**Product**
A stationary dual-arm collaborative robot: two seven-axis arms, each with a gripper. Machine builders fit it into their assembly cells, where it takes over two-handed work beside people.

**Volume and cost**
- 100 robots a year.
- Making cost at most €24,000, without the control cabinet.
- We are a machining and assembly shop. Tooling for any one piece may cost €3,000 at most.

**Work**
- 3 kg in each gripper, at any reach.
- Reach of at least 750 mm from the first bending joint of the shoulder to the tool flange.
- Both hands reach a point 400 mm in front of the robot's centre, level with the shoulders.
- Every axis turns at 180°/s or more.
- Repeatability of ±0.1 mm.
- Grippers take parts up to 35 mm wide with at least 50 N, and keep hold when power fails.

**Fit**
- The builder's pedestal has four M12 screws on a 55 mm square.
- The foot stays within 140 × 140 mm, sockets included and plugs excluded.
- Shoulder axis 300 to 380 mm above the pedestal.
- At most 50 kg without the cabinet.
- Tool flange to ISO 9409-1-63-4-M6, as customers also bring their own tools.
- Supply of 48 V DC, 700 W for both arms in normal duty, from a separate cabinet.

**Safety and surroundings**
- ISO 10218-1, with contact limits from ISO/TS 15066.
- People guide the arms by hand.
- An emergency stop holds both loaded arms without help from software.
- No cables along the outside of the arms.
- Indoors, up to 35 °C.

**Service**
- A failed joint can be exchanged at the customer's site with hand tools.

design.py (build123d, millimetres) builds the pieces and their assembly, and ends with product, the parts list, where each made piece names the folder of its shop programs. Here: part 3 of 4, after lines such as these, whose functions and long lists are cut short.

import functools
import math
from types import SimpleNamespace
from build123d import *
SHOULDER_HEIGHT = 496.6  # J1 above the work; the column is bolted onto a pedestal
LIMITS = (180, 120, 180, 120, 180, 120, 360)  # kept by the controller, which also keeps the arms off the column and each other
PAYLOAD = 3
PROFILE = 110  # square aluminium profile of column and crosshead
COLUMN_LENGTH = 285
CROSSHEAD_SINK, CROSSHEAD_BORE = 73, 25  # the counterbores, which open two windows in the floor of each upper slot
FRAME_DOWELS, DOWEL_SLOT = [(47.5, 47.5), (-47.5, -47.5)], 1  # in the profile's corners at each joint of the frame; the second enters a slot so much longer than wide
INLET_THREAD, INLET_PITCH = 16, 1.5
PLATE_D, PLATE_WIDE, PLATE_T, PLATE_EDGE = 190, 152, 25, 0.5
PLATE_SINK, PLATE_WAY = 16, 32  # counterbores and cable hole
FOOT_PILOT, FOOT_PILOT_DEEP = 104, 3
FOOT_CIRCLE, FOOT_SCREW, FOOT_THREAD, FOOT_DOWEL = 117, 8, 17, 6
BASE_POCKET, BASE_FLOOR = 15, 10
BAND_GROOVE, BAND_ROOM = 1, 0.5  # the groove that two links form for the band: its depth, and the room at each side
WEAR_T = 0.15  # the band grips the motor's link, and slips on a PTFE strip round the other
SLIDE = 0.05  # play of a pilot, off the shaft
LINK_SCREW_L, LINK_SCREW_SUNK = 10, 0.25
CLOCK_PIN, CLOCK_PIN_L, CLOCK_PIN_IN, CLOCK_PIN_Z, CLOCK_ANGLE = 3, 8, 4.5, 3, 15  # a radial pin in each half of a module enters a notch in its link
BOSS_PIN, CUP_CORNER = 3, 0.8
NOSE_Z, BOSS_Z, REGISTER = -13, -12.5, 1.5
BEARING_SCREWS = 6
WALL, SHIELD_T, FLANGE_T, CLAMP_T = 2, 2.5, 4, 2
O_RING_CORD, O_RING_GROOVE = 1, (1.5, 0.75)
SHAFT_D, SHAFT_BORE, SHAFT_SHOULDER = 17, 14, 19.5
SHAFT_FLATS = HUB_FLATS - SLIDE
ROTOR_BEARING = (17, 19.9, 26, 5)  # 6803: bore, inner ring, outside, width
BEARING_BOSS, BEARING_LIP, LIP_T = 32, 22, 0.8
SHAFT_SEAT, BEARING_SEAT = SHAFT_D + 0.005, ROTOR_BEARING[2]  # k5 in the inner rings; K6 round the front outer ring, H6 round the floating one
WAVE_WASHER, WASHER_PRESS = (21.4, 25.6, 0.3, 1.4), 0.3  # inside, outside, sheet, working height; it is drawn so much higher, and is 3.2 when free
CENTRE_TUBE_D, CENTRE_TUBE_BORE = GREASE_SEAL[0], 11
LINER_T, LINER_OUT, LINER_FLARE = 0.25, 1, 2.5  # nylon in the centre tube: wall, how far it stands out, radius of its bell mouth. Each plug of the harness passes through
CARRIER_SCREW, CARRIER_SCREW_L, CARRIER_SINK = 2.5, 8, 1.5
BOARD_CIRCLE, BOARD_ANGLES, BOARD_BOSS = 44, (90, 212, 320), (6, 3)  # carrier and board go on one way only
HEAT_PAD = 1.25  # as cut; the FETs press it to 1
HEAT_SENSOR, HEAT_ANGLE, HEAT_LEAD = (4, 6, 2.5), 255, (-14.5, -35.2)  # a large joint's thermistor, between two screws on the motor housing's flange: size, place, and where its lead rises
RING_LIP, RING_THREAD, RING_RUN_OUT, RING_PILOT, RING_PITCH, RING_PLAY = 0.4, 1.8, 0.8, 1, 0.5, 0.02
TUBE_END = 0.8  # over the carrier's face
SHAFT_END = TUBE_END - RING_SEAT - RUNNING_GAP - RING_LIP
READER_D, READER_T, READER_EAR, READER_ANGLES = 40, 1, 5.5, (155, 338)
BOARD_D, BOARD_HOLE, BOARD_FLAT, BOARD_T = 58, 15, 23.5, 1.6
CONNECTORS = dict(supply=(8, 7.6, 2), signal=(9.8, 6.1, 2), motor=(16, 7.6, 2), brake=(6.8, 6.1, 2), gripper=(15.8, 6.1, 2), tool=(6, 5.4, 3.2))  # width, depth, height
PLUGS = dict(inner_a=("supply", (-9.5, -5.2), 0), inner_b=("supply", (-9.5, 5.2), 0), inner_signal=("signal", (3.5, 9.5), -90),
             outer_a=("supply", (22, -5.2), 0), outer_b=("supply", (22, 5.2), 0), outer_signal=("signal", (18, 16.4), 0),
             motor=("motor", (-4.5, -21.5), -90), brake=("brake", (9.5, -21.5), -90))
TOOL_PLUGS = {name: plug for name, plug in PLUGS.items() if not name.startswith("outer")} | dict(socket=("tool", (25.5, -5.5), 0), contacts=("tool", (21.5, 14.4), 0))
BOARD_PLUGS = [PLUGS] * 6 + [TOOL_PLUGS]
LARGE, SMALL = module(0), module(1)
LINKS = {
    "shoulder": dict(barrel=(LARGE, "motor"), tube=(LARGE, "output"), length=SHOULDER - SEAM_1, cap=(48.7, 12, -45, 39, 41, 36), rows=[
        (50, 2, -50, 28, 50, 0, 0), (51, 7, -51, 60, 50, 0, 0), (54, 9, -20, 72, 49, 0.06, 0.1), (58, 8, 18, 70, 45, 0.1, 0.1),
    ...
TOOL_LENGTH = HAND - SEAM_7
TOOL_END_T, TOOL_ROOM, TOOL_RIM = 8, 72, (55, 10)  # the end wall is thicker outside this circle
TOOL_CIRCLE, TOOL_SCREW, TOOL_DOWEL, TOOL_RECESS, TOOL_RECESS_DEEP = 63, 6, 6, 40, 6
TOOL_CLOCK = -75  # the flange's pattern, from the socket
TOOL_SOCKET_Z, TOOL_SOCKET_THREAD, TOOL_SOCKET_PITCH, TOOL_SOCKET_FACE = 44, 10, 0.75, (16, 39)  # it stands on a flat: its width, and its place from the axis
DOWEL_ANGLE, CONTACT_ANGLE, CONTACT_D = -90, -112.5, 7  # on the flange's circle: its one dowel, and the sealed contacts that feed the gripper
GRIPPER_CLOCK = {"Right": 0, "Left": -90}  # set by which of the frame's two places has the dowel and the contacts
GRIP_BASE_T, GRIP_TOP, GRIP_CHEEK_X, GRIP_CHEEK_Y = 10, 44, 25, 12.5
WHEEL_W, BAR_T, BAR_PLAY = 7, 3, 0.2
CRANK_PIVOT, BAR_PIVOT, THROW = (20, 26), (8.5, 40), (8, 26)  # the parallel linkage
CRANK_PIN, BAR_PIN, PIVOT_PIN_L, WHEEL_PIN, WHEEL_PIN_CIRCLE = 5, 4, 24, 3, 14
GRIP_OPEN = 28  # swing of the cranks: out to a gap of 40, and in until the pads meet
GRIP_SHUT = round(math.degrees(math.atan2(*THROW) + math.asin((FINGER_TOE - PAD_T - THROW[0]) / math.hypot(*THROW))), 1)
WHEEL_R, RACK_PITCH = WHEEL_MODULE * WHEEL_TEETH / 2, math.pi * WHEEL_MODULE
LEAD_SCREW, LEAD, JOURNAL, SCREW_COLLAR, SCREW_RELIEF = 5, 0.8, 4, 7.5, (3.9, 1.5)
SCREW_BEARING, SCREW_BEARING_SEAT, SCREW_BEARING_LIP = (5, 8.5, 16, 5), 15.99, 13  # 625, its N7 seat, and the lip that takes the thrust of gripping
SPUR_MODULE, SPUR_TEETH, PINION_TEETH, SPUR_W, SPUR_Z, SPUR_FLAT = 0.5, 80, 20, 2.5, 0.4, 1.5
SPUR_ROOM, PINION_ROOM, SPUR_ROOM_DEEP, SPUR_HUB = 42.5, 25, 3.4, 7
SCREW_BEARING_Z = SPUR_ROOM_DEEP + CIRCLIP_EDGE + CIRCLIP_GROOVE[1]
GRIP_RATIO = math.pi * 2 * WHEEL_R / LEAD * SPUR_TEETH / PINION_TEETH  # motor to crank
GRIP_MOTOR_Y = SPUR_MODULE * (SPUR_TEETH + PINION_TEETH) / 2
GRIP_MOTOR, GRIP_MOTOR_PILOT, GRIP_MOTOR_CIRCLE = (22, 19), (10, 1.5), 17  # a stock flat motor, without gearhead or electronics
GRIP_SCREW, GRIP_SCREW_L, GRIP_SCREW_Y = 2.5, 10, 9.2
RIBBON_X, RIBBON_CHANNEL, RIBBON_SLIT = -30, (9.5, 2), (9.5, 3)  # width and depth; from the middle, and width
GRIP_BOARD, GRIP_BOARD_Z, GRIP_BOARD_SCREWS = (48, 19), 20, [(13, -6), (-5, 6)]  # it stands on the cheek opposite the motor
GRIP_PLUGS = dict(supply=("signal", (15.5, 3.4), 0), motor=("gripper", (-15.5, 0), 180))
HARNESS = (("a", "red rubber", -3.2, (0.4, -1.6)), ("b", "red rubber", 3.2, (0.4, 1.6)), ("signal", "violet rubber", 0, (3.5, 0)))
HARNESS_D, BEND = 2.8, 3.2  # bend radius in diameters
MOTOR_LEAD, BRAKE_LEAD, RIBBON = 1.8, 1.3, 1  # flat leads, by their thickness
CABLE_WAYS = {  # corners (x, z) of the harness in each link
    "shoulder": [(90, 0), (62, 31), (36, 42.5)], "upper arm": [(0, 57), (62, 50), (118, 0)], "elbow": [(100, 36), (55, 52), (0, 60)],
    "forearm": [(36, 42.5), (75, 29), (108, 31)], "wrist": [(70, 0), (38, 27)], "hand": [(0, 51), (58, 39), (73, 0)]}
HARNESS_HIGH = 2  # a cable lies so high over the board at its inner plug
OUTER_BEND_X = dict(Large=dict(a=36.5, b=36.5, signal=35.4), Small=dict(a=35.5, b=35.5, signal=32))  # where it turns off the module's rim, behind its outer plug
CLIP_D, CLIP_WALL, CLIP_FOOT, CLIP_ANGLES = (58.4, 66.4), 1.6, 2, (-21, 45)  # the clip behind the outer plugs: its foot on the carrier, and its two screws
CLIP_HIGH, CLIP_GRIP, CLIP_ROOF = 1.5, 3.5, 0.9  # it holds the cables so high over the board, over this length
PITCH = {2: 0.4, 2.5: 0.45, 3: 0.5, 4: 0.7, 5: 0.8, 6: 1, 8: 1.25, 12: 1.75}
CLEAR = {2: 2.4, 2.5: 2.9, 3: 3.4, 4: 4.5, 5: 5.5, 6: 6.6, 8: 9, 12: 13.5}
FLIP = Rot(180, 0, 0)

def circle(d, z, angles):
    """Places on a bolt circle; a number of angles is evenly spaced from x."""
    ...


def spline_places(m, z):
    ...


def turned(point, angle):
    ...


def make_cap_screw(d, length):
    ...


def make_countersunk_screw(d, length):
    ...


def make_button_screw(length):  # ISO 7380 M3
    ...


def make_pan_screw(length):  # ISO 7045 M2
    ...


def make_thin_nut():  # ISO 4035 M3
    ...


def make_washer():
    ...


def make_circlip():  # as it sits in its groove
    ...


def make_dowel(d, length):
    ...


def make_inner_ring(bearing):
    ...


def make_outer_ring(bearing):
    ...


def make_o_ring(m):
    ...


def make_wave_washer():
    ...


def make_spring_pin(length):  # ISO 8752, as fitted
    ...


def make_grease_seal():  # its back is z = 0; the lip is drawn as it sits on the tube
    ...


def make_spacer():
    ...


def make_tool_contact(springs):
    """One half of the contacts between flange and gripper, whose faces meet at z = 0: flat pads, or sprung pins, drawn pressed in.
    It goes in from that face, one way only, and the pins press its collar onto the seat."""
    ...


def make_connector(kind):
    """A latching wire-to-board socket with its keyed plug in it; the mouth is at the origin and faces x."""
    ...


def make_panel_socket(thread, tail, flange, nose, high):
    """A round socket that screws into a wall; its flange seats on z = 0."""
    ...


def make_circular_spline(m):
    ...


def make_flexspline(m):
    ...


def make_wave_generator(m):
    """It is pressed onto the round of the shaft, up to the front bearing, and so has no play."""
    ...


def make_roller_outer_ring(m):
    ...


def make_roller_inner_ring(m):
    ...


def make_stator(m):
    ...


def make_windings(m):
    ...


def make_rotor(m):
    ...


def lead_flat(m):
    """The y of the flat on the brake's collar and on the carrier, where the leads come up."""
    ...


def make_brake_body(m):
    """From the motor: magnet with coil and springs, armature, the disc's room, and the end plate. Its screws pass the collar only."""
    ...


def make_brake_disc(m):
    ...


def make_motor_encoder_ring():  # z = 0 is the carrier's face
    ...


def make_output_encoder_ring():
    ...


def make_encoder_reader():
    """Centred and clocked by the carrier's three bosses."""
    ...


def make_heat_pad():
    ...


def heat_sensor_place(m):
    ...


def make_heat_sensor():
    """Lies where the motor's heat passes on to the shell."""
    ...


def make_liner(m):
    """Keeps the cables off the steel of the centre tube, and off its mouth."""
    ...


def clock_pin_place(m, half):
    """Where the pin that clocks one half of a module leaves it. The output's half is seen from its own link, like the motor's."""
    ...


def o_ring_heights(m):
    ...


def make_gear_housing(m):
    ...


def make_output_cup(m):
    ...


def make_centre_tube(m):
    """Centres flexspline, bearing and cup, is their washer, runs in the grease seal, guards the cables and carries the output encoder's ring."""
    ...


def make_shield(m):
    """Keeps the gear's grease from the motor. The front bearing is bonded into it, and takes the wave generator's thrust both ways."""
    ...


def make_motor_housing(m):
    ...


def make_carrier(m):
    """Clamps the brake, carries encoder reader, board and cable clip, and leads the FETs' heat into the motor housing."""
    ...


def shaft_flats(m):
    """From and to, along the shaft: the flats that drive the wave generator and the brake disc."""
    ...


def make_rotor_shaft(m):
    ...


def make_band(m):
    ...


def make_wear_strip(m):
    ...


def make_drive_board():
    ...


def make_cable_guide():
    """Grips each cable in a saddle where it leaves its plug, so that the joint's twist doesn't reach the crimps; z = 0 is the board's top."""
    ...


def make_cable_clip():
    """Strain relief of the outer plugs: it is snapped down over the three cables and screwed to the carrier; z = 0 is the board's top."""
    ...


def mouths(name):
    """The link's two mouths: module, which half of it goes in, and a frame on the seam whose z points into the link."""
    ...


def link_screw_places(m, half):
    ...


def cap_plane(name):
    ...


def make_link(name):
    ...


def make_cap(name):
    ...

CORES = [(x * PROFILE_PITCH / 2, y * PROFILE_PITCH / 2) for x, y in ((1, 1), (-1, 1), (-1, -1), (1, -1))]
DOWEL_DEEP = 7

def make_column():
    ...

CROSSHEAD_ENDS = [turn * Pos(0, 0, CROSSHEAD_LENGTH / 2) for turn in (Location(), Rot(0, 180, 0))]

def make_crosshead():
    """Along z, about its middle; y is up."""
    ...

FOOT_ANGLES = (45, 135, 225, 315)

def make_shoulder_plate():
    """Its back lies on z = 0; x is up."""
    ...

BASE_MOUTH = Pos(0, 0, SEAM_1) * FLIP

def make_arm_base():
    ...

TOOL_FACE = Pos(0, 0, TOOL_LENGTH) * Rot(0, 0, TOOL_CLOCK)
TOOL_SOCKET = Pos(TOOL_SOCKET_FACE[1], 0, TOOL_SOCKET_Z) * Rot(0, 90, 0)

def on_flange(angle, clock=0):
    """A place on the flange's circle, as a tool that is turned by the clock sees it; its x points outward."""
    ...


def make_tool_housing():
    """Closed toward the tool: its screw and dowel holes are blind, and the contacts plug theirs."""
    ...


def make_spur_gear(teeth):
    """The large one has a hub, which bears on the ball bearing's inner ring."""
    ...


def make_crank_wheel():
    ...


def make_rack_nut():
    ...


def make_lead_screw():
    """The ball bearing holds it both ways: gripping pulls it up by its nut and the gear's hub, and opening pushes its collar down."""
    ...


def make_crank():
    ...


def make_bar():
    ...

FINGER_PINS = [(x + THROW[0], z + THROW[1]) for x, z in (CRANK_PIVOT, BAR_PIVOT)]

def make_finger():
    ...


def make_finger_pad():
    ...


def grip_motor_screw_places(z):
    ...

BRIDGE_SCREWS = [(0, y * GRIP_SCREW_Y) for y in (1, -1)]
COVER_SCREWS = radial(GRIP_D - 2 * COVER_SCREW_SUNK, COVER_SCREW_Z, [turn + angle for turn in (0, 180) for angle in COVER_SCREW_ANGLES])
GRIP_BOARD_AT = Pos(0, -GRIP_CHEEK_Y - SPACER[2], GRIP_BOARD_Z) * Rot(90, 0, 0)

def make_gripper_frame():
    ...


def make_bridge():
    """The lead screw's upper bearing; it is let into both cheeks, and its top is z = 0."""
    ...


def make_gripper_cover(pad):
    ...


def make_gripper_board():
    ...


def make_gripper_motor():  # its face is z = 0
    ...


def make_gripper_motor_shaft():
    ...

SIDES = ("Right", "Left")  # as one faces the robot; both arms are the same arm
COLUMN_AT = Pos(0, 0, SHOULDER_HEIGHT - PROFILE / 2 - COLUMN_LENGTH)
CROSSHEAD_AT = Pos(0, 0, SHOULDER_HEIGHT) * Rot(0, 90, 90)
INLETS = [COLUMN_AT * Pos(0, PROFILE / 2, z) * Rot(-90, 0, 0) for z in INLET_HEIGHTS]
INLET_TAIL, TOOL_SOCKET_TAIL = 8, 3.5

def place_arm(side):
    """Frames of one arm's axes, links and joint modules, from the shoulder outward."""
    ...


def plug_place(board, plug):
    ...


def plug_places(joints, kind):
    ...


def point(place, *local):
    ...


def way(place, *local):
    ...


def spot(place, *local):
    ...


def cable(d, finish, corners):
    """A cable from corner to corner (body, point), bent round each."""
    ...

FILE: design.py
def from_plug(joint, body, link, lane):
    """Corners from a joint's board into a link that meets the joint: off the board's rim, or through the centre tube."""
    m, top = joint.m, joint.m.board_z + BOARD_T
    across = lane if Plane(joint.motor).y_dir.dot(Plane(link).y_dir) > 0 else -lane
    name, _, _, down = next(entry for entry in HARNESS if entry[2] == across)
    if body == joint.motor_body:
        x, y = PLUGS[f"outer_{name}"][1]
        return [(body, point(joint.motor, along, y, top + CLIP_HIGH)) for along in (x, OUTER_BEND_X[m.name][name])]
    z = top + HARNESS_HIGH
    turning = [(*PLUGS[f"inner_{name}"][1], z), (*down, z), (*down, z - 16)]
    return [(joint.motor_body, point(joint.motor, *p)) for p in turning] + [(body, point(joint.output, 0, 0, m.floor_z) + Plane(link).y_dir * lane)]


def arm_cables(arm):
    cables, right = [], 1 - 2 * arm.number
    for name, finish, y, _ in HARNESS:
        z = INLETS[arm.number].position.Z + y
        rise = [Vector(0, PROFILE / 2 - INLET_TAIL, z), Vector(4 * right, y, z), Vector(4 * right, y, SHOULDER_HEIGHT), point(arm.base, 0, 0, 2) + Vector(0, y, 0)]
        to_board = from_plug(arm.joints[0], "frame", Location(), y)[::-1]
        rise.append(to_board[0][1] - Plane(arm.base).z_dir * 20)
        cables.append(cable(HARNESS_D, finish, [("frame", p) for p in rise] + to_board))
        for (name, link), inner, outer in zip(arm.links.items(), arm.joints, arm.joints[1:]):
            body = f"{arm.side} {name}"
            corners = [(body, point(link, x, y, z)) for x, z in CABLE_WAYS[name]]
            cables.append(cable(HARNESS_D, finish, from_plug(inner, body, link, y) + corners + from_plug(outer, body, link, y)[::-1]))
    for j in arm.joints:
        m, z = j.m, j.m.board_z + BOARD_T + 1.3
        (x, y), out = PLUGS["motor"][1], min(lead_flat(m) - 1.3, PLUGS["motor"][1][1] - 6)
        corners = ((x, -m.coil_r, m.wall_z - 1), (x, out, m.wall_z + 2.5), (x, out, z), (x, y, z))
        cables.append(cable(MOTOR_LEAD, "black rubber", [(j.motor_body, point(j.motor, *p)) for p in corners]))
        x, y = PLUGS["brake"][1]
        side, low = -math.sqrt(m.brake_d**2 / 4 - x**2), m.brake_z + 2
        cables.append(cable(BRAKE_LEAD, "blue rubber", [(j.motor_body, point(j.motor, *p)) for p in ((x, side, low), (x, side - 4.6, low), (x, side - 4.6, z), (x, y, z))]))
        if m is LARGE:  # the thermistor's lead, soldered under the board's edge
            (x, y), z = HEAT_LEAD, m.board_z - 0.6
            rise = [point(j.motor, *p) for p in ((x, y, m.wall_z), (x, y, z), (x, 2 - BOARD_FLAT, z))]
            cables.append(cable(RIBBON, "grey rubber", [(j.motor_body, p) for p in (point(j.motor * heat_sensor_place(m), 0, 0, HEAT_SENSOR[2]), *rise)]))
    return cables

def tool_cables(arm):
    """In the tool housing: the socket's lead and the contacts' lead, each to its own port of J7's board. In the gripper: contacts to board, and board to motor."""
    lead = lambda frame, points: cable(RIBBON, "grey rubber", [(f"{arm.side} tool", point(frame, *p)) for p in points])
    z, rim, tail = SMALL.board_z + BOARD_T + 1.2, TOOL_LENGTH - TOOL_RIM[1], TOOL_SOCKET_FACE[1] - TOOL_SOCKET_TAIL
    contact, r, low = TOOL_CLOCK + CONTACT_ANGLE + 360, TOOL_CIRCLE / 2, z - 3
    (x, y), (cx, cy) = TOOL_PLUGS["socket"][1], TOOL_PLUGS["contacts"][1]
    cables = [
        lead(arm.tool, [(x, y, z), (r + 2.8, y, z), (r + 2, y - 4, TOOL_SOCKET_Z), (r, 0, TOOL_SOCKET_Z), (tail, 0, TOOL_SOCKET_Z)]),
        lead(arm.tool, [(cx, cy, z), (cx + 7.5, cy, z), *[(*turned((r + 0.5, 0), a), low) for a in range(50, 151, 25)], (*turned((r, 0), contact), low), (*turned((r, 0), contact), rim)])]
    supply, motor = (point(plug_place(GRIP_BOARD_AT, GRIP_PLUGS[name]), 0, 0, 1.2) for name in ("supply", "motor"))
    cx, cy, _ = on_flange(CONTACT_ANGLE, GRIPPER_CLOCK[arm.side]).position
    past = [(27, -26, supply.Z)] if cx < 0 else []
    cables.append(lead(arm.gripper, [(cx, cy, GRIP_BASE_T), (cx, cy, 18), *past, (27, supply.Y, supply.Z), supply]))
    slit, under = RIBBON_SLIT[0] + 0.3, RIBBON_CHANNEL[1] / 2 - 0.2
    half = [(RIBBON_X, -motor.Y, motor.Z), (RIBBON_X, slit, motor.Z - 4), (RIBBON_X, slit, under)]
    return cables + [lead(arm.gripper, [(-GRIP_MOTOR[0] / 2, GRIP_MOTOR_Y, motor.Z), *half, *[(x, -y, z) for x, y, z in half[::-1]], motor])]


# ---------------------------------------------------------------- names, bodies and the order of assembly
def some(name, number, count=1):
    """The names of one joint's or one arm's copies of a piece."""
    return [f"{name}-{number * count + k + 1}" for k in range(count)]


def plug_names(j):
    """The names of the connectors on one joint's board."""
    counts = {kind: [sum(plug[0] == kind for plug in plugs.values()) for plugs in BOARD_PLUGS * len(SIDES)] for kind in CONNECTORS}
    return [f"{kind.capitalize()} connector-{sum(each[:j.number]) + k + 1}" for kind, each in counts.items() for k in range(each[j.number])]


def put(names, place, *local, travel=40):
    return {"put": names, "from": way(place, *local), "travel": travel}


def module_plan(j):
    """One joint module: its copies on the motor's side, on the output and on the rotor, its joins, and how it is built."""
    m, at = j.m, j.motor
    own = lambda name, count=1: some(f"{m.name} {name}", j.size_number, count)
    shared = lambda name, count=1: some(name, j.number, count)
    rear, front = (0, 0, 1), (0, 0, -1)
    inner, outer, seals = shared("Rotor bearing inner ring", 2), shared("Rotor bearing outer ring", 2), own("O-ring", 2)
    plugs, last, link = plug_names(j), j.plugs is TOOL_PLUGS, j.number - j.arm
    board = some("Tool drive board", j.arm) if last else some("Drive board", link)
    clip = [] if last else [some("Cable clip", link), some("Clip screw", link, 2)]
    heat = own("heat sensor") if m is LARGE else []
    clocks, pins, radials = shared("Clocking pin", 2), own("flexspline pin", len(m.boss_pin_angles)), len(m.link_screw_angles)
    bearing_screws, spline_screws, boss_screws = own("bearing screw", BEARING_SCREWS), own("spline screw", m.spline_screws), own("flexspline screw", m.boss_screws)
    plan = SimpleNamespace(
        motor=[*own("gear housing"), *own("crossed roller bearing outer ring"), *bearing_screws, *seals, *own("circular spline"), *own("bearing shield"), *outer,
               *own("motor housing"), *own("motor stator"), *own("motor windings"), *shared("Wave washer"), *spline_screws, *own("brake body"), *own("board carrier"),
               *shared("Carrier screw", 3), *shared("Encoder reader"), *shared("Reader screw", 2), *shared("Thermal pad"), *board, *plugs, *shared("Board screw", 3),
               *shared("Cable guide"), *sum(clip, []), clocks[0], *own("housing screw", radials), *own("band"), *heat],
        output=[*own("output cup"), *own("crossed roller bearing inner ring"), *own("flexspline"), *own("centre tube"), *boss_screws, *pins, *shared("Output encoder ring"), clocks[1],
                *own("tube liner"), *own("cup screw", radials), *own("wear strip")],
        rotor=[*own("rotor shaft"), *own("motor rotor"), *inner, *own("wave generator"), *shared("Grease seal"), *own("brake disc"), *shared("Motor encoder ring")],
        joins=[[*own("motor stator"), *own("motor housing"), "glue"], [*own("motor rotor"), *own("rotor shaft"), "glue"], [*shared("Thermal pad"), *own("board carrier"), "glue"],
               [*own("tube liner"), *own("centre tube"), "glue"], [outer[0], *own("bearing shield"), "glue"], [*own("wave generator"), *own("rotor shaft"), "press"],
               [*shared("Grease seal"), *own("wave generator"), "press"], [clocks[0], *own("gear housing"), "press"], *[[name, *own("output cup"), "press"] for name in (clocks[1], *pins)],
               *[[name, *own("rotor shaft"), "press"] for name in inner], *[[name, *board, "solder"] for name in plugs], [*shared("Cable guide"), *board, "snap"],
               *[[name, *own("motor housing"), "glue"] for name in heat]],
        drive=own("motor stator") + own("motor rotor"), gear=own("wave generator") + own("flexspline"))
    plan.steps = [
        {"put": own("gear housing")},
        put(own("crossed roller bearing outer ring") + own("crossed roller bearing inner ring"), at, *front), put(bearing_screws, at, *front),
        put(own("flexspline"), at, *rear, travel=45), put(own("centre tube"), at, *rear, travel=60), put(own("output cup"), at, *front),
        put(pins, at, *front), put(boss_screws, at, *rear, travel=105),  # the pins line up cup, bearing and flexspline while these are still loose
        put(clocks[:1], at * clock_pin_place(m, "motor"), *rear, travel=15), put(clocks[1:], j.output * clock_pin_place(m, "output"), *rear, travel=15),
        put(seals[:1], at, *rear, travel=65), put(own("circular spline"), at, *rear, travel=65),
        {"group": f"{j.name} motor", "steps": [
            {"put": own("motor housing")}, put(own("motor stator") + own("motor windings"), at, *front), put(shared("Wave washer"), at, *front),
            {"group": f"{j.name} rotor", "steps": [
                {"put": own("rotor shaft")}, put(own("motor rotor"), at, *front, travel=45), put([inner[0], outer[0]], at, *front), put([inner[1], outer[1]], at, *rear)]},
            put([f"@{j.name} rotor"], at, *front, travel=50), put(own("bearing shield"), at, *front), put(own("wave generator"), at, *front), put(shared("Grease seal"), at, *front),
            put(seals[1:], at, *front)]},
        put([f"@{j.name} motor"], at, *rear, travel=65), put(spline_screws, at, *rear, travel=70),  # tightened crosswise while the motor turns slowly
        put(own("brake body") + own("brake disc"), at, *rear), put(shared("Motor encoder ring"), at, *rear), put(shared("Output encoder ring"), at, *rear),
        put(own("board carrier"), at, *rear), put(shared("Carrier screw", 3), at, *rear),  # with heat paste on both faces of the brake's collar
        put(own("tube liner"), at, *front, travel=100),
        put(shared("Encoder reader"), at, *rear), put(shared("Reader screw", 2), at, *rear), put(shared("Thermal pad"), at, *rear),
        {"group": f"{j.name} board", "steps": [{"put": board}, put(plugs, at, *rear)]},
        put([f"@{j.name} board"], at, *rear), put(shared("Board screw", 3), at, *rear), put(shared("Cable guide"), at, *rear), *[put(names, at, *rear) for names in clip],
        *[put([name], at, *rear, travel=60) for name in heat]]  # it comes with the board, on its soldered lead
    plan.screws = {half: [put([name], frame * place, *rear, travel=15) for name, place in zip(own(kind, radials), link_screw_places(m, half))]
                   for half, kind, frame in (("motor", "housing screw", at), ("output", "cup screw", j.output * FLIP))}
    plan.band = [{"put": own("wear strip"), "in_place": "wound"},
                 {"put": own("band"), "in_place": "opened"}]  # a closed ring: it is stretched over the link and slid onto the seam
    return plan


def add_arm(arm, product):
    n, bodies, order = arm.number, product["bodies"], product["order"]
    shells = [f"{name.capitalize()} shell-{n + 1}" for name in LINKS] + some("Tool housing", n)
    bodies["frame"] += [*some("Plate dowel", n, 2), *some("Shoulder plate", n), *some("Plate screw", n, 4), *some("Base dowel", n), *some("Arm base", n), *some("Base screw", n, 4)]
    product["joins"] += [[*some("Base dowel", n), *some("Shoulder plate", n), "press"], *[[name, "Crosshead-1", "press"] for name in some("Plate dowel", n, 2)]]
    order += [put(some(name, n, count), arm.base, 0, 0, 1, travel=travel) for name, count, travel in (
        ("Plate dowel", 2, 20), ("Shoulder plate", 1, 40), ("Plate screw", 4, 60), ("Base dowel", 1, 20), ("Arm base", 1, 20), ("Base screw", 4, 140))]
    for j, shell in zip(arm.joints, shells):
        plan, rotor, at, axis = module_plan(j), f"{j.name} rotor", spot(j.motor, 0, 0, 0), [round(v, 6) for v in j.axis]
        bodies[j.moves], bodies[rotor] = [shell], plan.rotor
        bodies[j.motor_body] += plan.motor
        bodies[j.output_body] += plan.output
        product["joins"] += plan.joins
        product["joints"] += [{"name": j.name, "type": "hinge", "on": j.on, "moves": j.moves, "at": at, "axis": axis, "range": [-LIMITS[j.k] - j.angle, LIMITS[j.k] - j.angle]},
                              {"name": rotor, "type": "hinge", "on": j.motor_body, "moves": rotor, "at": at, "axis": axis}]
        product["couples"].append({"follows": rotor, "drive": j.name, "ratio": -j.m.ratio if j.motor_body == j.on else j.m.ratio, "between": plan.gear, "unit": True})
        product["drives"].append({"joint": j.name, "by": plan.drive, "rated": j.m.rated, "peak": j.m.peak, "speed": j.m.speed, "brake": True})
        outward, halves = (-1, ("motor", "output")) if j.motor_body == j.on else (1, ("output", "motor"))
        if shell == shells[-1]:  # socket and contacts go in on the bench, each behind its own lead and plug; both are plugged in as the housing goes on
            order.append({"group": j.moves, "steps": [{"put": [shell]}, put(some("Tool socket", n), arm.tool, 1, 0, 0, travel=15), put(some("Flange contacts", n), arm.tool, 0, 0, 1, travel=15)]})
            shell = f"@{j.moves}"
        order += [{"group": f"{j.name} module", "steps": plan.steps}, put([f"@{j.name} module"], j.motor, 0, 0, outward, travel=120), *plan.screws[halves[0]],
                  put([shell], j.motor, 0, 0, outward, travel=120), *plan.screws[halves[1]], *plan.band]
    for name, link in arm.links.items():
        if LINKS[name]["cap"]:
            cap = f"{name.capitalize()} cap-{n + 1}"
            bodies[f"{arm.side} {name}"].append(cap)
            product["joins"].append([cap, f"{name.capitalize()} shell-{n + 1}", "snap"])
            order.append(put([cap], link * cap_plane(name).location, 0, 0, 1))
    bodies[f"{arm.side} tool"] += some("Tool socket", n) + some("Flange contacts", n)
    product["joins"].append([*some("Flange contacts", n), shells[-1], "press"])
    product["tools"].append({"on": shells[-1], "at": spot(arm.gripper, 0, 0, 0), "payload_kg": PAYLOAD})


def add_gripper(arm, product):
    n, at, bodies, tool = arm.number, arm.gripper, product["bodies"], f"{arm.side} tool"
    one = lambda name: some(name, n)[0]
    frame, up, down, board_up = one("Gripper frame"), (0, 0, 1), (0, 0, -1), (0, -1, 0)
    motor, screw, nut, covers = f"{arm.side} gripper", f"{arm.side} lead screw", f"{arm.side} rack nut", [one("Motor cover"), one("Gripper cover")]
    screws, bearing, clamp = some("Gripper screw", n, 8), [one("Screw bearing inner ring"), one("Screw bearing outer ring")], [one("Gear washer"), one("Gear nut")]
    plugs, spacers, board_screws = [one("Gripper supply connector"), one("Gripper motor connector")], some("Gripper board spacer", n, 2), some("Gripper board screw", n, 2)
    bodies[tool] += [frame, one("Gripper dowel"), one("Gripper contacts"), one("Gripper motor"), bearing[1], one("Bearing circlip"), one("Screw bridge"), *covers, *screws, *some("Flange screw", n, 4),
                     *some("Crank pivot pin", n, 2), *some("Bar pivot pin", n, 2), one("Gripper board"), *plugs, *spacers, *board_screws]
    bodies[motor], bodies[screw], bodies[nut] = [one("Gripper motor shaft"), one("Motor pinion")], [one("Lead screw"), one("Spur gear"), bearing[0], *clamp], [one("Rack nut")]
    product["joins"] += [[name, frame, "press"] for name in (one("Gripper dowel"), one("Gripper contacts"), bearing[1])] + [[name, one("Gripper board"), "solder"] for name in plugs]
    product["joins"].append([one("Motor pinion"), one("Gripper motor shaft"), "glue"])
    product["joints"] += [
        {"name": motor, "type": "hinge", "on": tool, "moves": motor, "at": spot(at, 0, GRIP_MOTOR_Y, 0), "axis": way(at, *up), "range": [round(-GRIP_SHUT * GRIP_RATIO), round(GRIP_OPEN * GRIP_RATIO)]},
        {"name": screw, "type": "hinge", "on": tool, "moves": screw, "at": spot(at, 0, 0, 0), "axis": way(at, *up)},
        {"name": nut, "type": "slide", "on": tool, "moves": nut, "at": spot(at, 0, 0, CRANK_PIVOT[1]), "axis": way(at, *up)}]
    product["couples"] += [{"follows": screw, "drive": motor, "ratio": -PINION_TEETH / SPUR_TEETH, "between": [one("Spur gear"), one("Motor pinion")]},
                           {"follows": nut, "drive": screw, "ratio": -LEAD / 360, "between": [one("Rack nut"), one("Lead screw")]}]
    product["drives"].append({"joint": motor, "by": [one("Gripper motor"), one("Gripper motor shaft")], "rated": 0.025, "peak": 0.04, "speed": 27000})
    steps = [{"put": [frame]}, put([one("Gripper dowel")], at, *down), put([one("Gripper contacts")], at, *down),
             put(bearing, at, *down), put([one("Bearing circlip")], at, *down), put([one("Lead screw")], at, *up, travel=55),
             put([one("Rack nut")], at, *up), put([one("Screw bridge")], at, *up), put(screws[2:4], at, *up),
             put([one("Gripper motor"), one("Gripper motor shaft")], at, *up, travel=50), put(screws[:2], at, *down), put([one("Motor pinion")], at, *down),
             *[put([name], at, *down) for name in (one("Spur gear"), *clamp)]]
    for k, plane in enumerate(arm.jaws):
        i, jaw, axis = 2 * n + k, f"{arm.side} jaw {k + 1}", way(plane, *up)
        (wheel,), (finger,), (pad,), cranks, bars, pins, dowels = (some(name, i, count) for name, count in (
            ("Crank wheel", 1), ("Finger", 1), ("Finger pad", 1), ("Crank", 2), ("Parallel bar", 2), ("Finger pin", 2), ("Wheel pin", 2)))
        pivots = some("Crank pivot pin", i) + some("Bar pivot pin", i)
        bodies[f"{jaw} crank"], bodies[f"{jaw} bar"], bodies[f"{jaw} finger"] = [wheel, *cranks, *dowels, pins[0]], [*bars, pins[1]], [finger, pad]
        product["joins"].append([pad, finger, "glue"])
        product["joins"] += [[pin, frame, "press"] for pin in pivots] + [[pin, plate, "press"] for plate in cranks for pin in (*dowels, pins[0])] + [[pins[1], plate, "press"] for plate in bars]
        product["joints"] += [{"name": f"{jaw} {part}", "type": "hinge", "on": on, "moves": f"{jaw} {part}", "at": spot(plane, *where), "axis": axis}
                              for part, on, where in (("crank", tool, CRANK_PIVOT), ("bar", tool, BAR_PIVOT), ("finger", f"{jaw} crank", FINGER_PINS[0]))]
        product["loops"].append({"between": [f"{jaw} bar", f"{jaw} finger"], "at": spot(plane, *FINGER_PINS[1]), "axis": axis})
        product["couples"].append({"follows": f"{jaw} crank", "drive": nut, "ratio": -math.degrees(1 / WHEEL_R), "between": [wheel, one("Rack nut")]})
        steps += [{"group": jaw, "steps": [{"put": cranks[:1]}, put([*dowels, pins[0]], plane, *up), put([wheel], plane, *up), put([finger], plane, *up), put(cranks[1:], plane, *up),
                                           put(pins[1:], plane, *up), put(bars[:1], plane, *down), put(bars[1:], plane, *up), put([pad], plane, -1, 0, 0)]},
                  put([f"@{jaw}"], plane, 1, 0, 0, travel=50), put(pivots, plane, *up, travel=60)]
    steps += [put(spacers, at, *board_up), {"group": f"{motor} board", "steps": [{"put": [one("Gripper board")]}, put(plugs, at, *board_up)]},
              put([f"@{motor} board"], at, *board_up), put(board_screws, at, *board_up)]
    product["order"] += [{"group": motor, "steps": steps}, put([f"@{motor}"], at, *up), put(some("Flange screw", n, 4), at, *up, travel=60),
                         put(covers[:1], at, *up, travel=50), put(covers[1:], at, *up, travel=50),
                         *[put([name], at * place, *up, travel=15) for name, place in zip(screws[4:], COVER_SCREWS)]]


def piece_list():
    made = lambda name, material, finish: {name: {"folder": name.lower().replace(" ", "_"), "material": material, "finish": finish}}
    unit = lambda name, material, finish, grams, **more: {"bought": name, "material": material, "finish": finish, "grams": grams, **more}
    thread = lambda d, pitch, a, b, male=False: {"male": male, "d": d, "pitch": pitch, "from": list(a), "to": list(b)}
    alloy, white, green, bare = "aluminium 6061-T6", "white paint", "#2e7432", "aluminium"
    pieces = {}
    for entry in [
            ("Column", "aluminium 6063-T6", "light grey anodised"), ("Crosshead", "aluminium 6063-T6", "light grey anodised"),
            ("Shoulder plate", alloy, "light grey anodised"), ("Arm base", alloy, white), ("Tool housing", alloy, bare),
            *[(f"{name.capitalize()} shell", "aluminium A356", white) for name in LINKS], *[(f"{name.capitalize()} cap", "PA12", f"{green} paint") for name in LINKS if LINKS[name]["cap"]],
            ("Drive board", "FR4", "green"), ("Tool drive board", "FR4", "green"),
            ("Gripper frame", alloy, "black anodised"), ("Motor cover", "PA12", "#6b6f76 paint"), ("Gripper cover", "PA12", "#6b6f76 paint"),
            ("Lead screw", "alloy steel 42CrMo4", "steel"), ("Rack nut", "phosphor bronze", "bronze"), ("Crank wheel", "steel C45", "blackened steel"), ("Screw bridge", "phosphor bronze", "bronze"),
            ("Spur gear", "brass C360", "brass"), ("Motor pinion", "steel C45", "blackened steel"), ("Gripper board", "FR4", "green"),
            ("Crank", "stainless steel 304", "stainless steel"), ("Parallel bar", "stainless steel 304", "stainless steel"), ("Finger", alloy, "grey anodised"),
            ("Finger pad", "rubber NBR", "dark grey rubber"), ("Cable guide", "PA12", "white plastic"), ("Cable clip", "PA12", "white plastic")]:
        pieces |= made(*entry)
    for m, grams in ((LARGE, (195, 75, 155, 173, 218, 161, 105, 113, 165, 8)), (SMALL, (92, 26, 52, 60, 66, 40, 43, 33, 80, 6))):
        for name, material in (("gear housing", alloy), ("output cup", "aluminium 7075-T6"), ("bearing shield", alloy), ("motor housing", alloy), ("board carrier", alloy)):
            pieces |= made(f"{m.name} {name}", material, bare)
        for name in ("centre tube", "rotor shaft"):
            pieces |= made(f"{m.name} {name}", "alloy steel 42CrMo4", "steel")
        pieces |= made(f"{m.name} band", "silicone", f"{green} plastic")
        pieces[f"{m.name} flexspline pin"] = unit(f"slotted spring pin ISO 8752 {BOSS_PIN} x {m.boss_pin_l}, heavy duty, 6.32 kN", "spring steel", "oiled spring steel", round(0.033 * m.boss_pin_l, 2), flexible=True)
        gear = f"strain wave reducer, hollow cup component set {m.gear}, {m.ratio} to 1, {m.gear_torque} N m"
        bearing = f"bolted crossed roller bearing {m.boss_bore} x {m.nose_d} x {m.inner_t:g}, sealed, static {m.bearing_kn} kN"
        motor = f"frameless torque motor {m.stator_d} x {m.stack}, bore {m.rotor_bore}, 48 V, {m.motor_torque:g} N m, {m.motor_amps:g} A"
        brake = f"thin spring-applied brake {m.brake_torque} N m, 48 V, bore {SHAFT_D}, {m.brake_d} x {m.brake_t}"
        for (name, *entry), mass in zip((
                ("circular spline", gear, "cast iron", "grey steel"), ("flexspline", gear, "alloy steel", "bright steel"), ("wave generator", gear, "bearing steel", "bright steel"),
                ("crossed roller bearing outer ring", bearing, "bearing steel", "ground steel"), ("crossed roller bearing inner ring", bearing, "bearing steel", "ground steel"),
                ("motor stator", motor, "laminated silicon steel", "steel"), ("motor windings", motor, "copper, potted", "copper"),
                ("motor rotor", motor, "steel ring with neodymium magnets", "nickel"), ("brake body", brake, "mild steel S235", "zinc steel"),
                ("brake disc", brake, "steel with linings", "black linings")), grams):
            pieces[f"{m.name} {name}"] = unit(*entry, mass)
        pieces[f"{m.name} wear strip"] = unit(f"PTFE strip {m.band / 2 - BAND_ROOM:g} x {WEAR_T}, cut to length", "PTFE", "white plastic", round(m.seat * m.band / 2000, 1), flexible=True)
        long = m.tube_end + RING_LIP - m.floor_z + 4 + LINER_OUT + LINER_FLARE
        pieces[f"{m.name} tube liner"] = unit(f"thin-wall nylon tubing {CENTRE_TUBE_BORE} x {LINER_T}, cut {long:.0f} long and flared", "PA12", "white plastic", round(0.0086 * long, 1), flexible=True)
        pieces |= {f"{m.name} {name}": {"bought": size} for name, size in (
            ("bearing screw", f"ISO4762 M3x{m.bearing_screw_l}"), ("spline screw", f"ISO4762 M3x{m.spline_screw_l}"), ("flexspline screw", f"ISO4762 M{m.boss_screw}x{m.boss_screw_l}"),
            ("housing screw", f"ISO10642 M{m.link_screw}x{LINK_SCREW_L}"), ("cup screw", f"ISO10642 M{m.link_screw}x{LINK_SCREW_L}"), ("O-ring", f"ORING {m.o_ring}x{O_RING_CORD}"))}
    pieces |= {name: {"bought": size} for name, size in (
        ("Crosshead screw", "ISO4762 M12x60"), ("Plate screw", "ISO4762 M12x35"), ("Base screw", "ISO4762 M8x25"), ("Base dowel", "ISO2338 6x12"),
        ("Column dowel", "ISO2338 6x12"), ("Plate dowel", "ISO2338 6x12"), ("Clocking pin", f"ISO2338 {CLOCK_PIN}x{CLOCK_PIN_L}"), ("Gripper board screw", "ISO7380 M3x8"),
        ("Rotor bearing inner ring", "BEARING 6803"), ("Rotor bearing outer ring", "BEARING 6803"), ("Carrier screw", f"ISO4762 M{CARRIER_SCREW}x{CARRIER_SCREW_L}"), ("Board screw", "ISO7380 M3x6"),
        ("Reader screw", "ISO7045 M2x3"), ("Clip screw", "ISO7045 M2x4"), ("Gear washer", "ISO7089 M3"), ("Gear nut", "ISO4035 M3"),
        ("Screw bearing inner ring", "BEARING 625"), ("Screw bearing outer ring", "BEARING 625"), ("Flange screw", "ISO4762 M6x16"), ("Gripper dowel", "ISO2338 6x12"),
        ("Gripper screw", "ISO10642 M2.5x10"), ("Crank pivot pin", f"ISO2338 {CRANK_PIN}x{PIVOT_PIN_L}"), ("Bar pivot pin", f"ISO2338 {BAR_PIN}x{PIVOT_PIN_L}"),
        ("Finger pin", "ISO2338 4x12"), ("Wheel pin", "ISO2338 3x12"))}
    gripper_motor = "flat brushless motor 22 x 19 with Hall sensors, 24 V, 0.025 N m, 1.3 A"
    encoders = "dual inductive absolute encoder set, hollow: screw-on rings 36 and 25, ring reader 40 with spring contacts, 19 bit each, SPI, 3.3 V"
    ring_thread = lambda d, end: [thread(d, RING_PITCH, (0, 0, end - RING_THREAD), (0, 0, end))]
    plug = lambda name, grams: unit(f"Pico-Lock latching wire-to-board connector, socket and keyed plug, {name}", "pa66", "black plastic", grams)
    return pieces | {
        "Wave washer": unit("wave spring washer for bearing 6000, 25.6 x 21.4 x 0.3, 40 N", "spring steel", "bright steel", 0.365, flexible=True),
        "Grease seal": unit("rotary shaft seal G 13 x 19 x 3, single lip, nbr", "rubber NBR", "black rubber", 1),
        "Gripper board spacer": unit("aluminium round spacer M3 x 2, plain, outside 6", "aluminium", "plain aluminium", 0.11),
        "Bearing circlip": unit("bore circlip DIN 472 16 x 1, groove 16.8 x 1.1", "spring steel", "blackened steel", 0.609, flexible=True),
        "Thermal pad": unit(f"thermal gap pad {HEAT_PAD} thick, 6 W/mK, insulating, adhesive on one side, die-cut", "silicone", "light blue rubber", 0.5),
        "Large heat sensor": unit("thermistor 10 kohm, insulated in an aluminium case 6 x 4 x 2.5, with lead", "aluminium", "aluminium", 0.2),
        "Motor encoder ring": unit(encoders, "aluminium with a copper track", "aluminium", 4, threads=ring_thread(SHAFT_D, SHAFT_END)),
        "Output encoder ring": unit(encoders, "aluminium with a copper track", "aluminium", 2, threads=ring_thread(CENTRE_TUBE_D, TUBE_END)),
        "Encoder reader": unit(encoders, "FR4", "black plastic", 3),
        "Supply connector": plug("pitch 2, 2 pins, 6.5 A a pin", 0.3), "Signal connector": plug("pitch 1.5, 4 pins, 3 A a pin", 0.3),
        "Motor connector": plug("pitch 2, 6 pins, 6.5 A a pin", 0.6), "Brake connector": plug("pitch 1.5, 2 pins, 3.5 A a pin", 0.2),
        "Gripper supply connector": plug("pitch 1.5, 4 pins, 3 A a pin", 0.3), "Gripper motor connector": plug("pitch 1.5, 8 pins, 2.5 A a pin", 0.5),
        "Tool connector": unit("Pico-Clasp latching wire-to-board connector, socket and keyed plug, pitch 1, 4 pins, 2 A a pin", "pa66", "white plastic", 0.15),
        "Flange contacts": unit("round contact insert 7 with keyed collar, sealed, 4 flat gold pads, 60 V, 2 A, with lead and plug", "pa66", "black plastic", 0.8),
        "Gripper contacts": unit("round contact insert 7 with keyed collar, sealed, 4 spring pins, 60 V, 2 A", "pa66", "black plastic", 0.8),
        "Inlet socket": unit("circular hybrid connector M17, panel socket, 2 power and 4 signal pins, 60 V, 20 A", "brass, nickel plated", "nickel", 28,
                             threads=[thread(INLET_THREAD, INLET_PITCH, (0, 0, -INLET_TAIL), (0, 0, 0), True)]),
        "Tool socket": unit("circular connector M8 A, 4 pins, panel socket, short, 60 V, 3 A, with lead and plug", "brass, nickel plated", "nickel", 5,
                            threads=[thread(TOOL_SOCKET_THREAD, TOOL_SOCKET_PITCH, (0, 0, -TOOL_SOCKET_TAIL), (0, 0, 0), True)]),
        "Gripper motor": unit(gripper_motor, "steel", "steel", 32, threads=[thread(GRIP_SCREW, PITCH[GRIP_SCREW], place.position, point(place, 0, 0, 5)) for place in circle(GRIP_MOTOR_CIRCLE, 0, 2)]),
        "Gripper motor shaft": unit(gripper_motor, "steel", "bright steel", 2)}


def tolerances():
    """The sizes that are held closer than usual: every register and bearing seat, the shaft's flats, each face between the gear and the encoders' gaps, the tool flange, and the pin holes."""
    fit = lambda d, z, size, **more: {"at": [0, -round(d / 2, 4), z], "size": size, **more}
    face = lambda d, z, angle=90: {"at": [*turned((d / 2, 0), angle), round(z, 2)], "place": 0.05}
    seat = lambda m, mouth: {"at": spot(mouth, m.bore / 2, 0, m.band / 2), "size": "H7"}
    k6 = {BEARING_SEAT: [-0.011, 0.002], SMALL.spline_d: [-0.015, 0.004], LARGE.spline_d: [-0.018, 0.004]}
    pins = [{"at": spot(place, 0, 0, 0), "position": 0.04} for place in circle(WHEEL_PIN_CIRCLE, BAR_T / 2, 2)]
    close = {
        "Crank wheel": pins, "Crank": pins, "Arm base": [seat(LARGE, BASE_MOUTH), fit(FOOT_PILOT - SLIDE, -1, "h7")], "Shoulder plate": [fit(FOOT_PILOT, PLATE_T - 2, "H7")],
        "Tool housing": [seat(SMALL, Location()), fit(TOOL_RECESS, TOOL_LENGTH - 3, "H7"), fit(SMALL.tube, TOOL_LENGTH - 2.5, "h8"),
                         {"at": spot(TOOL_FACE * on_flange(DOWEL_ANGLE), 0, 0, -3), "size": "H7", "position": 0.04}],
        "Gripper frame": [fit(SMALL.tube + SLIDE, -1.5, "H8"), fit(SCREW_BEARING_SEAT, SCREW_BEARING_Z + 2, "JS7"), {"at": [0, -GRIP_CHEEK_Y, GRIP_BOARD_Z], "place": 0.1}],
        "Lead screw": [fit(SCREW_BEARING[0], SCREW_BEARING_Z + 2, "h6")]}
    for name in LINKS:
        close[f"{name.capitalize()} shell"] = [seat(m, place) for m, _, place in mouths(name)]
    for m in (LARGE, SMALL):
        front, rear, true, ground = m.front_bearing_z + 2, m.rear_bearing_z + 2, {"position": 0.02}, {"position": 0.01}
        flats = [{"at": [0, side * SHAFT_FLATS / 2, z + 2], "place": 0.02} for z, _ in shaft_flats(m) for side in (1, -1)]
        close |= {f"{m.name} {name}": features for name, features in {
            # Spline, shield and front bearing sit in transition fits, and go into the warmed housings: the wave generator runs within 0.02 of the spline's axis
            "gear housing": [fit(m.bore - SLIDE, m.band / 2 + 2, "h7"), fit(m.spline_d, m.spline_z + 3, k6[m.spline_d]), fit(m.nose_bore, NOSE_Z + 1, "H6", **true),
                             face(m.nose_bore + 1.5, m.spline_z), face(m.nose_bore + 1.5, NOSE_Z)],
            "output cup": [fit(m.bore - SLIDE, -m.band / 2 - 2, "h7"), fit(m.boss_bore, m.floor_z - 2, "H7")],
            "centre tube": [fit(m.boss_bore - 0.03, BOSS_Z - 3, "h7"), fit(CENTRE_TUBE_D - SLIDE, m.spline_z - 2, "h7", ra=0.4), face(CENTRE_TUBE_BORE + 0.9, m.tube_end),
                            face(m.boss_bore + 1.5, BOSS_Z + m.boss_t)],
            "bearing shield": [fit(m.spline_d, m.shield_z + 1.3, "h6"), fit(BEARING_SEAT, front, k6[BEARING_SEAT], position=0.015),
                               face(BEARING_LIP + 2, m.front_bearing_z), face(m.pitch_d, m.shield_z), face(m.spline_circle - 2 * CLEAR[3], m.motor_z)],
            "motor housing": [fit(m.spline_d, m.motor_z + 2, "h6"), fit(BEARING_SEAT, rear, "H6", **true), fit(m.stator_d + SLIDE, m.stack_z + 2, "H7"),
                              {"at": [0, m.brake_d / 2, m.rim_z - 2], "size": "H8"}, face(m.carrier_circle, m.rim_z, 120)],
            "board carrier": [fit(m.brake_d, m.carrier_z + 0.5, "H8"), face(m.carrier_circle, m.carrier_z, 120), face(m.carrier_circle, m.top_z, 120), face(BOARD_CIRCLE + 4.5, m.board_z)],
            "rotor shaft": [fit(SHAFT_SEAT, front, "js5"), fit(SHAFT_SEAT, rear, "js5", **ground), fit(m.rotor_bore - SLIDE, m.stack_z + 2, "h7"), *flats,
                            face(SHAFT_SHOULDER - 1, m.front_bearing_z + ROTOR_BEARING[3]), face(SHAFT_SHOULDER - 1, m.rear_bearing_z), face(SHAFT_BORE + 0.8, m.shaft_end)]}.items()}
    return {name: {"general": "ISO 2768-mK", "features": features} for name, features in close.items()}


def both_arms(*angles, grip):
    return {**{f"{side} J{k + 1}": angle * (1 if side == "Left" else -1) for side in SIDES for k, angle in enumerate(angles)}, **{f"{side} gripper": round(grip * GRIP_RATIO) for side in SIDES}}


if __name__ == "__main__":
    arms = [place_arm(side) for side in SIDES]
    joints = [j for arm in arms for j in arm.joints]
    large, small = ([j for j in joints if j.m is m] for m in (LARGE, SMALL))
    linked, last = ([j for j in joints if j.plugs is plugs] for plugs in (PLUGS, TOOL_PLUGS))
    jaws = [plane for arm in arms for plane in arm.jaws]
    PLATE_SIDES = (-WHEEL_W / 2 - BAR_T, WHEEL_W / 2)

    column, crosshead, shoulder_plate, arm_base, tool_housing = make_column(), make_crosshead(), make_shoulder_plate(), make_arm_base(), make_tool_housing()
    shoulder_shell, upper_arm_shell, elbow_shell, forearm_shell, wrist_shell, hand_shell = (make_link(name) for name in LINKS)
    shoulder_cap, forearm_cap, wrist_cap = make_cap("shoulder"), make_cap("forearm"), make_cap("wrist")
    large_gear_housing, small_gear_housing = make_gear_housing(LARGE), make_gear_housing(SMALL)
    large_circular_spline, small_circular_spline = make_circular_spline(LARGE), make_circular_spline(SMALL)
    large_flexspline, small_flexspline = make_flexspline(LARGE), make_flexspline(SMALL)
    large_wave_generator, small_wave_generator = make_wave_generator(LARGE), make_wave_generator(SMALL)
    large_roller_outer_ring, small_roller_outer_ring = make_roller_outer_ring(LARGE), make_roller_outer_ring(SMALL)
    large_roller_inner_ring, small_roller_inner_ring = make_roller_inner_ring(LARGE), make_roller_inner_ring(SMALL)
    large_output_cup, small_output_cup = make_output_cup(LARGE), make_output_cup(SMALL)
    large_centre_tube, small_centre_tube = make_centre_tube(LARGE), make_centre_tube(SMALL)
    large_shield, small_shield = make_shield(LARGE), make_shield(SMALL)
    large_motor_housing, small_motor_housing = make_motor_housing(LARGE), make_motor_housing(SMALL)
    large_stator, small_stator = make_stator(LARGE), make_stator(SMALL)
    large_windings, small_windings = make_windings(LARGE), make_windings(SMALL)
    large_rotor, small_rotor = make_rotor(LARGE), make_rotor(SMALL)
    large_rotor_shaft, small_rotor_shaft = make_rotor_shaft(LARGE), make_rotor_shaft(SMALL)
    large_brake_body, small_brake_body = make_brake_body(LARGE), make_brake_body(SMALL)
    large_brake_disc, small_brake_disc = make_brake_disc(LARGE), make_brake_disc(SMALL)
    large_carrier, small_carrier = make_carrier(LARGE), make_carrier(SMALL)
    large_liner, small_liner = make_liner(LARGE), make_liner(SMALL)
    large_band, small_band = make_band(LARGE), make_band(SMALL)
    large_wear_strip, small_wear_strip = make_wear_strip(LARGE), make_wear_strip(SMALL)
    large_o_ring, small_o_ring = make_o_ring(LARGE), make_o_ring(SMALL)
    large_bearing_screw, small_bearing_screw = make_cap_screw(3, LARGE.bearing_screw_l), make_cap_screw(3, SMALL.bearing_screw_l)
    large_spline_screw, small_spline_screw = make_cap_screw(3, LARGE.spline_screw_l), make_cap_screw(3, SMALL.spline_screw_l)
    large_boss_screw, small_boss_screw = (make_cap_screw(m.boss_screw, m.boss_screw_l) for m in (LARGE, SMALL))
    large_link_screw, small_link_screw = (make_countersunk_screw(m.link_screw, LINK_SCREW_L) for m in (LARGE, SMALL))
    large_boss_pin, small_boss_pin, clock_pin = make_spring_pin(LARGE.boss_pin_l), make_spring_pin(SMALL.boss_pin_l), make_dowel(CLOCK_PIN, CLOCK_PIN_L)
    rotor_inner_ring, rotor_outer_ring, wave_washer, grease_seal = make_inner_ring(ROTOR_BEARING), make_outer_ring(ROTOR_BEARING), make_wave_washer(), make_grease_seal()
    motor_encoder_ring, output_encoder_ring, encoder_reader = make_motor_encoder_ring(), make_output_encoder_ring(), make_encoder_reader()

    spacer, drive_board, gripper_board, heat_pad, heat_sensor = make_spacer(), make_drive_board(), make_gripper_board(), make_heat_pad(), make_heat_sensor()
    cable_guide, cable_clip, circlip, gear_washer, gear_nut = make_cable_guide(), make_cable_clip(), make_circlip(), make_washer(), make_thin_nut()
    supply_connector, signal_connector, motor_connector, brake_connector, gripper_connector, tool_connector = (make_connector(kind) for kind in CONNECTORS)
    carrier_screw, reader_screw, clip_screw = make_cap_screw(CARRIER_SCREW, CARRIER_SCREW_L), make_pan_screw(3), make_pan_screw(4)
    board_screw, gripper_board_screw, gripper_screw = make_button_screw(6), make_button_screw(8), make_countersunk_screw(GRIP_SCREW, GRIP_SCREW_L)
    crosshead_screw, plate_screw, base_screw, flange_screw = make_cap_screw(12, 60), make_cap_screw(12, 35), make_cap_screw(8, 25), make_cap_screw(6, 16)
    dowel, finger_pin, wheel_pin = make_dowel(6, 12), make_dowel(BAR_PIN, 12), make_dowel(WHEEL_PIN, 12)
    crank_pivot_pin, bar_pivot_pin = make_dowel(CRANK_PIN, PIVOT_PIN_L), make_dowel(BAR_PIN, PIVOT_PIN_L)
    inlet_socket, tool_socket = make_panel_socket(INLET_THREAD, INLET_TAIL, 20, 17, 12), make_panel_socket(TOOL_SOCKET_THREAD, TOOL_SOCKET_TAIL, 12, 10, 9)
    gripper_frame, motor_cover, gripper_cover, bridge = make_gripper_frame(), make_gripper_cover(True), make_gripper_cover(False), make_bridge()
    gripper_motor, gripper_motor_shaft, screw_inner_ring, screw_outer_ring = make_gripper_motor(), make_gripper_motor_shaft(), make_inner_ring(SCREW_BEARING), make_outer_ring(SCREW_BEARING)
    lead_screw, rack_nut, crank_wheel, spur_gear, motor_pinion = make_lead_screw(), make_rack_nut(), make_crank_wheel(), make_spur_gear(SPUR_TEETH), make_spur_gear(PINION_TEETH)
    crank, bar, finger, finger_pad, flange_contacts, gripper_contacts = make_crank(), make_bar(), make_finger(), make_finger_pad(), make_tool_contact(False), make_tool_contact(True)
    gripper_screw_places = [*[place * FLIP for place in grip_motor_screw_places(SPUR_ROOM_DEEP)], *[Pos(*at, GRIP_TOP) for at in BRIDGE_SCREWS], *COVER_SCREWS]
    pinion_at = Pos(0, GRIP_MOTOR_Y, 0) * Rot(0, 0, 180 + 180 / PINION_TEETH)

    assembly = Compound(children=[
        COLUMN_AT * column,  # Column-1
        CROSSHEAD_AT * crosshead,  # Crosshead-1
        *[COLUMN_AT * Pos(*at, COLUMN_LENGTH - DOWEL_DEEP) * dowel for at in FRAME_DOWELS],  # Column dowel
        *[CROSSHEAD_AT * end * Pos(*at, -DOWEL_DEEP) * dowel for end in CROSSHEAD_ENDS for at in FRAME_DOWELS],  # Plate dowel
        *[Pos(*core, SHOULDER_HEIGHT + PROFILE / 2 - CROSSHEAD_SINK) * crosshead_screw for core in CORES],  # Crosshead screw
        *[place * inlet_socket for place in INLETS],  # Inlet socket
        *[arm.plate * shoulder_plate for arm in arms],  # Shoulder plate
        *[arm.plate * Pos(*core, PLATE_T - PLATE_SINK) * plate_screw for arm in arms for core in CORES],  # Plate screw
        *[arm.base * Pos(FOOT_CIRCLE / 2, 0, -DOWEL_DEEP) * dowel for arm in arms],  # Base dowel
        *[arm.base * arm_base for arm in arms],  # Arm base
        *[arm.base * place * base_screw for arm in arms for place in circle(FOOT_CIRCLE, BASE_FLOOR, FOOT_ANGLES)],  # Base screw
        *[arm.links["shoulder"] * shoulder_shell for arm in arms],  # Shoulder shell
        *[arm.links["upper arm"] * upper_arm_shell for arm in arms],  # Upper arm shell
        *[arm.links["elbow"] * elbow_shell for arm in arms],  # Elbow shell
        *[arm.links["forearm"] * forearm_shell for arm in arms],  # Forearm shell
        *[arm.links["wrist"] * wrist_shell for arm in arms],  # Wrist shell
        *[arm.links["hand"] * hand_shell for arm in arms],  # Hand shell
        *[arm.links["shoulder"] * shoulder_cap for arm in arms],  # Shoulder cap
        *[arm.links["forearm"] * forearm_cap for arm in arms],  # Forearm cap
        *[arm.links["wrist"] * wrist_cap for arm in arms],  # Wrist cap
        *[arm.tool * tool_housing for arm in arms],  # Tool housing
        *[arm.tool * TOOL_SOCKET * tool_socket for arm in arms],  # Tool socket
        *[arm.tool * TOOL_FACE * on_flange(CONTACT_ANGLE) * FLIP * flange_contacts for arm in arms],  # Flange contacts
        *[j.motor * large_gear_housing for j in large],  # Large gear housing
        *[j.motor * large_circular_spline for j in large],  # Large circular spline
        *[j.output * large_flexspline for j in large],  # Large flexspline
        *[j.motor * large_wave_generator for j in large],  # Large wave generator
        *[j.motor * large_roller_outer_ring for j in large],  # Large crossed roller bearing outer ring
        *[j.output * large_roller_inner_ring for j in large],  # Large crossed roller bearing inner ring
        *[j.output * large_output_cup for j in large],  # Large output cup
        *[j.output * large_centre_tube for j in large],  # Large centre tube
        *[j.motor * large_shield for j in large],  # Large bearing shield
        *[j.motor * large_motor_housing for j in large],  # Large motor housing
        *[j.motor * large_stator for j in large],  # Large motor stator
        *[j.motor * large_windings for j in large],  # Large motor windings
        *[j.motor * large_rotor for j in large],  # Large motor rotor
        *[j.motor * large_rotor_shaft for j in large],  # Large rotor shaft
        *[j.motor * large_brake_body for j in large],  # Large brake body
        *[j.motor * large_brake_disc for j in large],  # Large brake disc
        *[j.motor * large_carrier for j in large],  # Large board carrier
        *[j.output * large_liner for j in large],  # Large tube liner
        *[j.motor * large_band for j in large],  # Large band
        *[j.output * large_wear_strip for j in large],  # Large wear strip
        *[j.motor * Pos(0, 0, z) * large_o_ring for j in large for z in o_ring_heights(j.m)],  # Large O-ring
        *[j.motor * place * FLIP * large_bearing_screw for j in large for place in circle(j.m.bearing_circle, NOSE_Z - j.m.bearing_grip, BEARING_SCREWS)],  # Large bearing screw
        *[j.motor * place * large_spline_screw for j in large for place in spline_places(j.m, j.m.motor_z + FLANGE_T)],  # Large spline screw
        *[j.output * place * large_boss_screw for j in large for place in circle(j.m.boss_circle, BOSS_Z + j.m.boss_t + CLAMP_T, j.m.boss_screws)],  # Large flexspline screw
        *[j.output * place * large_boss_pin for j in large for place in circle(j.m.boss_circle, BOSS_Z + j.m.boss_t, j.m.boss_pin_angles)],  # Large flexspline pin
        *[j.motor * place * large_link_screw for j in large for place in link_screw_places(j.m, "motor")],  # Large housing screw
        *[j.output * FLIP * place * large_link_screw for j in large for place in link_screw_places(j.m, "output")],  # Large cup screw
        *[j.motor * heat_sensor_place(j.m) * heat_sensor for j in large],  # Large heat sensor
        *[j.motor * small_gear_housing for j in small],  # Small gear housing
        *[j.motor * small_circular_spline for j in small],  # Small circular spline
        *[j.output * small_flexspline for j in small],  # Small flexspline
        *[j.motor * small_wave_generator for j in small],  # Small wave generator
        *[j.motor * small_roller_outer_ring for j in small],  # Small crossed roller bearing outer ring
        *[j.output * small_roller_inner_ring for j in small],  # Small crossed roller bearing inner ring
        *[j.output * small_output_cup for j in small],  # Small output cup
        *[j.output * small_centre_tube for j in small],  # Small centre tube
        *[j.motor * small_shield for j in small],  # Small bearing shield
        *[j.motor * small_motor_housing for j in small],  # Small motor housing
        *[j.motor * small_stator for j in small],  # Small motor stator
        *[j.motor * small_windings for j in small],  # Small motor windings
        *[j.motor * small_rotor for j in small],  # Small motor rotor
        *[j.motor * small_rotor_shaft for j in small],  # Small rotor shaft
        *[j.motor * small_brake_body for j in small],  # Small brake body
        *[j.motor * small_brake_disc for j in small],  # Small brake disc
        *[j.motor * small_carrier for j in small],  # Small board carrier
        *[j.output * small_liner for j in small],  # Small tube liner
        *[j.motor * small_band for j in small],  # Small band
        *[j.output * small_wear_strip for j in small],  # Small wear strip
        *[j.motor * Pos(0, 0, z) * small_o_ring for j in small for z in o_ring_heights(j.m)],  # Small O-ring
        *[j.motor * place * FLIP * small_bearing_screw for j in small for place in circle(j.m.bearing_circle, NOSE_Z - j.m.bearing_grip, BEARING_SCREWS)],  # Small bearing screw
        *[j.motor * place * small_spline_screw for j in small for place in spline_places(j.m, j.m.motor_z + FLANGE_T)],  # Small spline screw
        *[j.output * place * small_boss_screw for j in small for place in circle(j.m.boss_circle, BOSS_Z + j.m.boss_t + CLAMP_T, j.m.boss_screws)],  # Small flexspline screw
        *[j.output * place * small_boss_pin for j in small for place in circle(j.m.boss_circle, BOSS_Z + j.m.boss_t, j.m.boss_pin_angles)],  # Small flexspline pin
        *[j.motor * place * small_link_screw for j in small for place in link_screw_places(j.m, "motor")],  # Small housing screw
        *[j.output * FLIP * place * small_link_screw for j in small for place in link_screw_places(j.m, "output")],  # Small cup screw
        *[j.motor * Pos(0, 0, z) * rotor_inner_ring for j in joints for z in (j.m.front_bearing_z, j.m.rear_bearing_z)],  # Rotor bearing inner ring
        *[j.motor * Pos(0, 0, z) * rotor_outer_ring for j in joints for z in (j.m.front_bearing_z, j.m.rear_bearing_z)],  # Rotor bearing outer ring
        *[j.motor * Pos(0, 0, j.m.washer_z - WASHER_PRESS) * wave_washer for j in joints],  # Wave washer
        *[j.motor * Pos(0, 0, j.m.spline_z) * grease_seal for j in joints],  # Grease seal
        *[side * clock_pin_place(j.m, half) * Pos(0, 0, -CLOCK_PIN_IN) * clock_pin for j in joints for side, half in ((j.motor, "motor"), (j.output, "output"))],  # Clocking pin
        *[j.motor * place * carrier_screw for j in joints for place in circle(j.m.carrier_circle, j.m.top_z - CARRIER_SINK, j.m.carrier_angles)],  # Carrier screw
        *[j.motor * Pos(0, 0, j.m.top_z) * motor_encoder_ring for j in joints],  # Motor encoder ring
        *[j.output * Pos(0, 0, j.m.top_z) * output_encoder_ring for j in joints],  # Output encoder ring
        *[j.motor * Pos(0, 0, j.m.top_z) * encoder_reader for j in joints],  # Encoder reader
        *[j.motor * place * reader_screw for j in joints for place in circle(BOARD_CIRCLE, j.m.top_z + READER_T, READER_ANGLES)],  # Reader screw
        *[j.motor * Pos(0, 0, j.m.top_z) * heat_pad for j in joints],  # Thermal pad
        *[j.motor * Pos(0, 0, j.m.board_z) * drive_board for j in linked],  # Drive board
        *[j.motor * Pos(0, 0, j.m.board_z) * drive_board for j in last],  # Tool drive board
        *[j.motor * place * board_screw for j in joints for place in circle(BOARD_CIRCLE, j.m.board_z + BOARD_T, BOARD_ANGLES)],  # Board screw
        *[j.motor * Pos(0, 0, j.m.board_z + BOARD_T) * cable_guide for j in joints],  # Cable guide
        *[j.motor * Pos(0, 0, j.m.board_z + BOARD_T) * cable_clip for j in linked],  # Cable clip
        *[j.motor * place * clip_screw for j in linked for place in circle(sum(CLIP_D) / 2, j.m.top_z + CLIP_FOOT, CLIP_ANGLES)],  # Clip screw
        *[place * supply_connector for place in plug_places(joints, "supply")],  # Supply connector
        *[place * signal_connector for place in plug_places(joints, "signal")],  # Signal connector
        *[place * motor_connector for place in plug_places(joints, "motor")],  # Motor connector
        *[place * brake_connector for place in plug_places(joints, "brake")],  # Brake connector
        *[place * tool_connector for place in plug_places(joints, "tool")],  # Tool connector
        *[arm.gripper * gripper_frame for arm in arms],  # Gripper frame
        *[arm.tool * TOOL_FACE * on_flange(DOWEL_ANGLE) * Pos(0, 0, -6) * dowel for arm in arms],  # Gripper dowel
        *[arm.tool * TOOL_FACE * on_flange(CONTACT_ANGLE) * gripper_contacts for arm in arms],  # Gripper contacts
        *[arm.gripper * place * flange_screw for arm in arms for place in circle(TOOL_CIRCLE, GRIP_BASE_T, FOOT_ANGLES)],  # Flange screw
        *[arm.gripper * motor_cover for arm in arms],  # Motor cover
        *[arm.gripper * Rot(0, 0, 180) * gripper_cover for arm in arms],  # Gripper cover
        *[arm.gripper * Pos(0, 0, GRIP_TOP) * bridge for arm in arms],  # Screw bridge
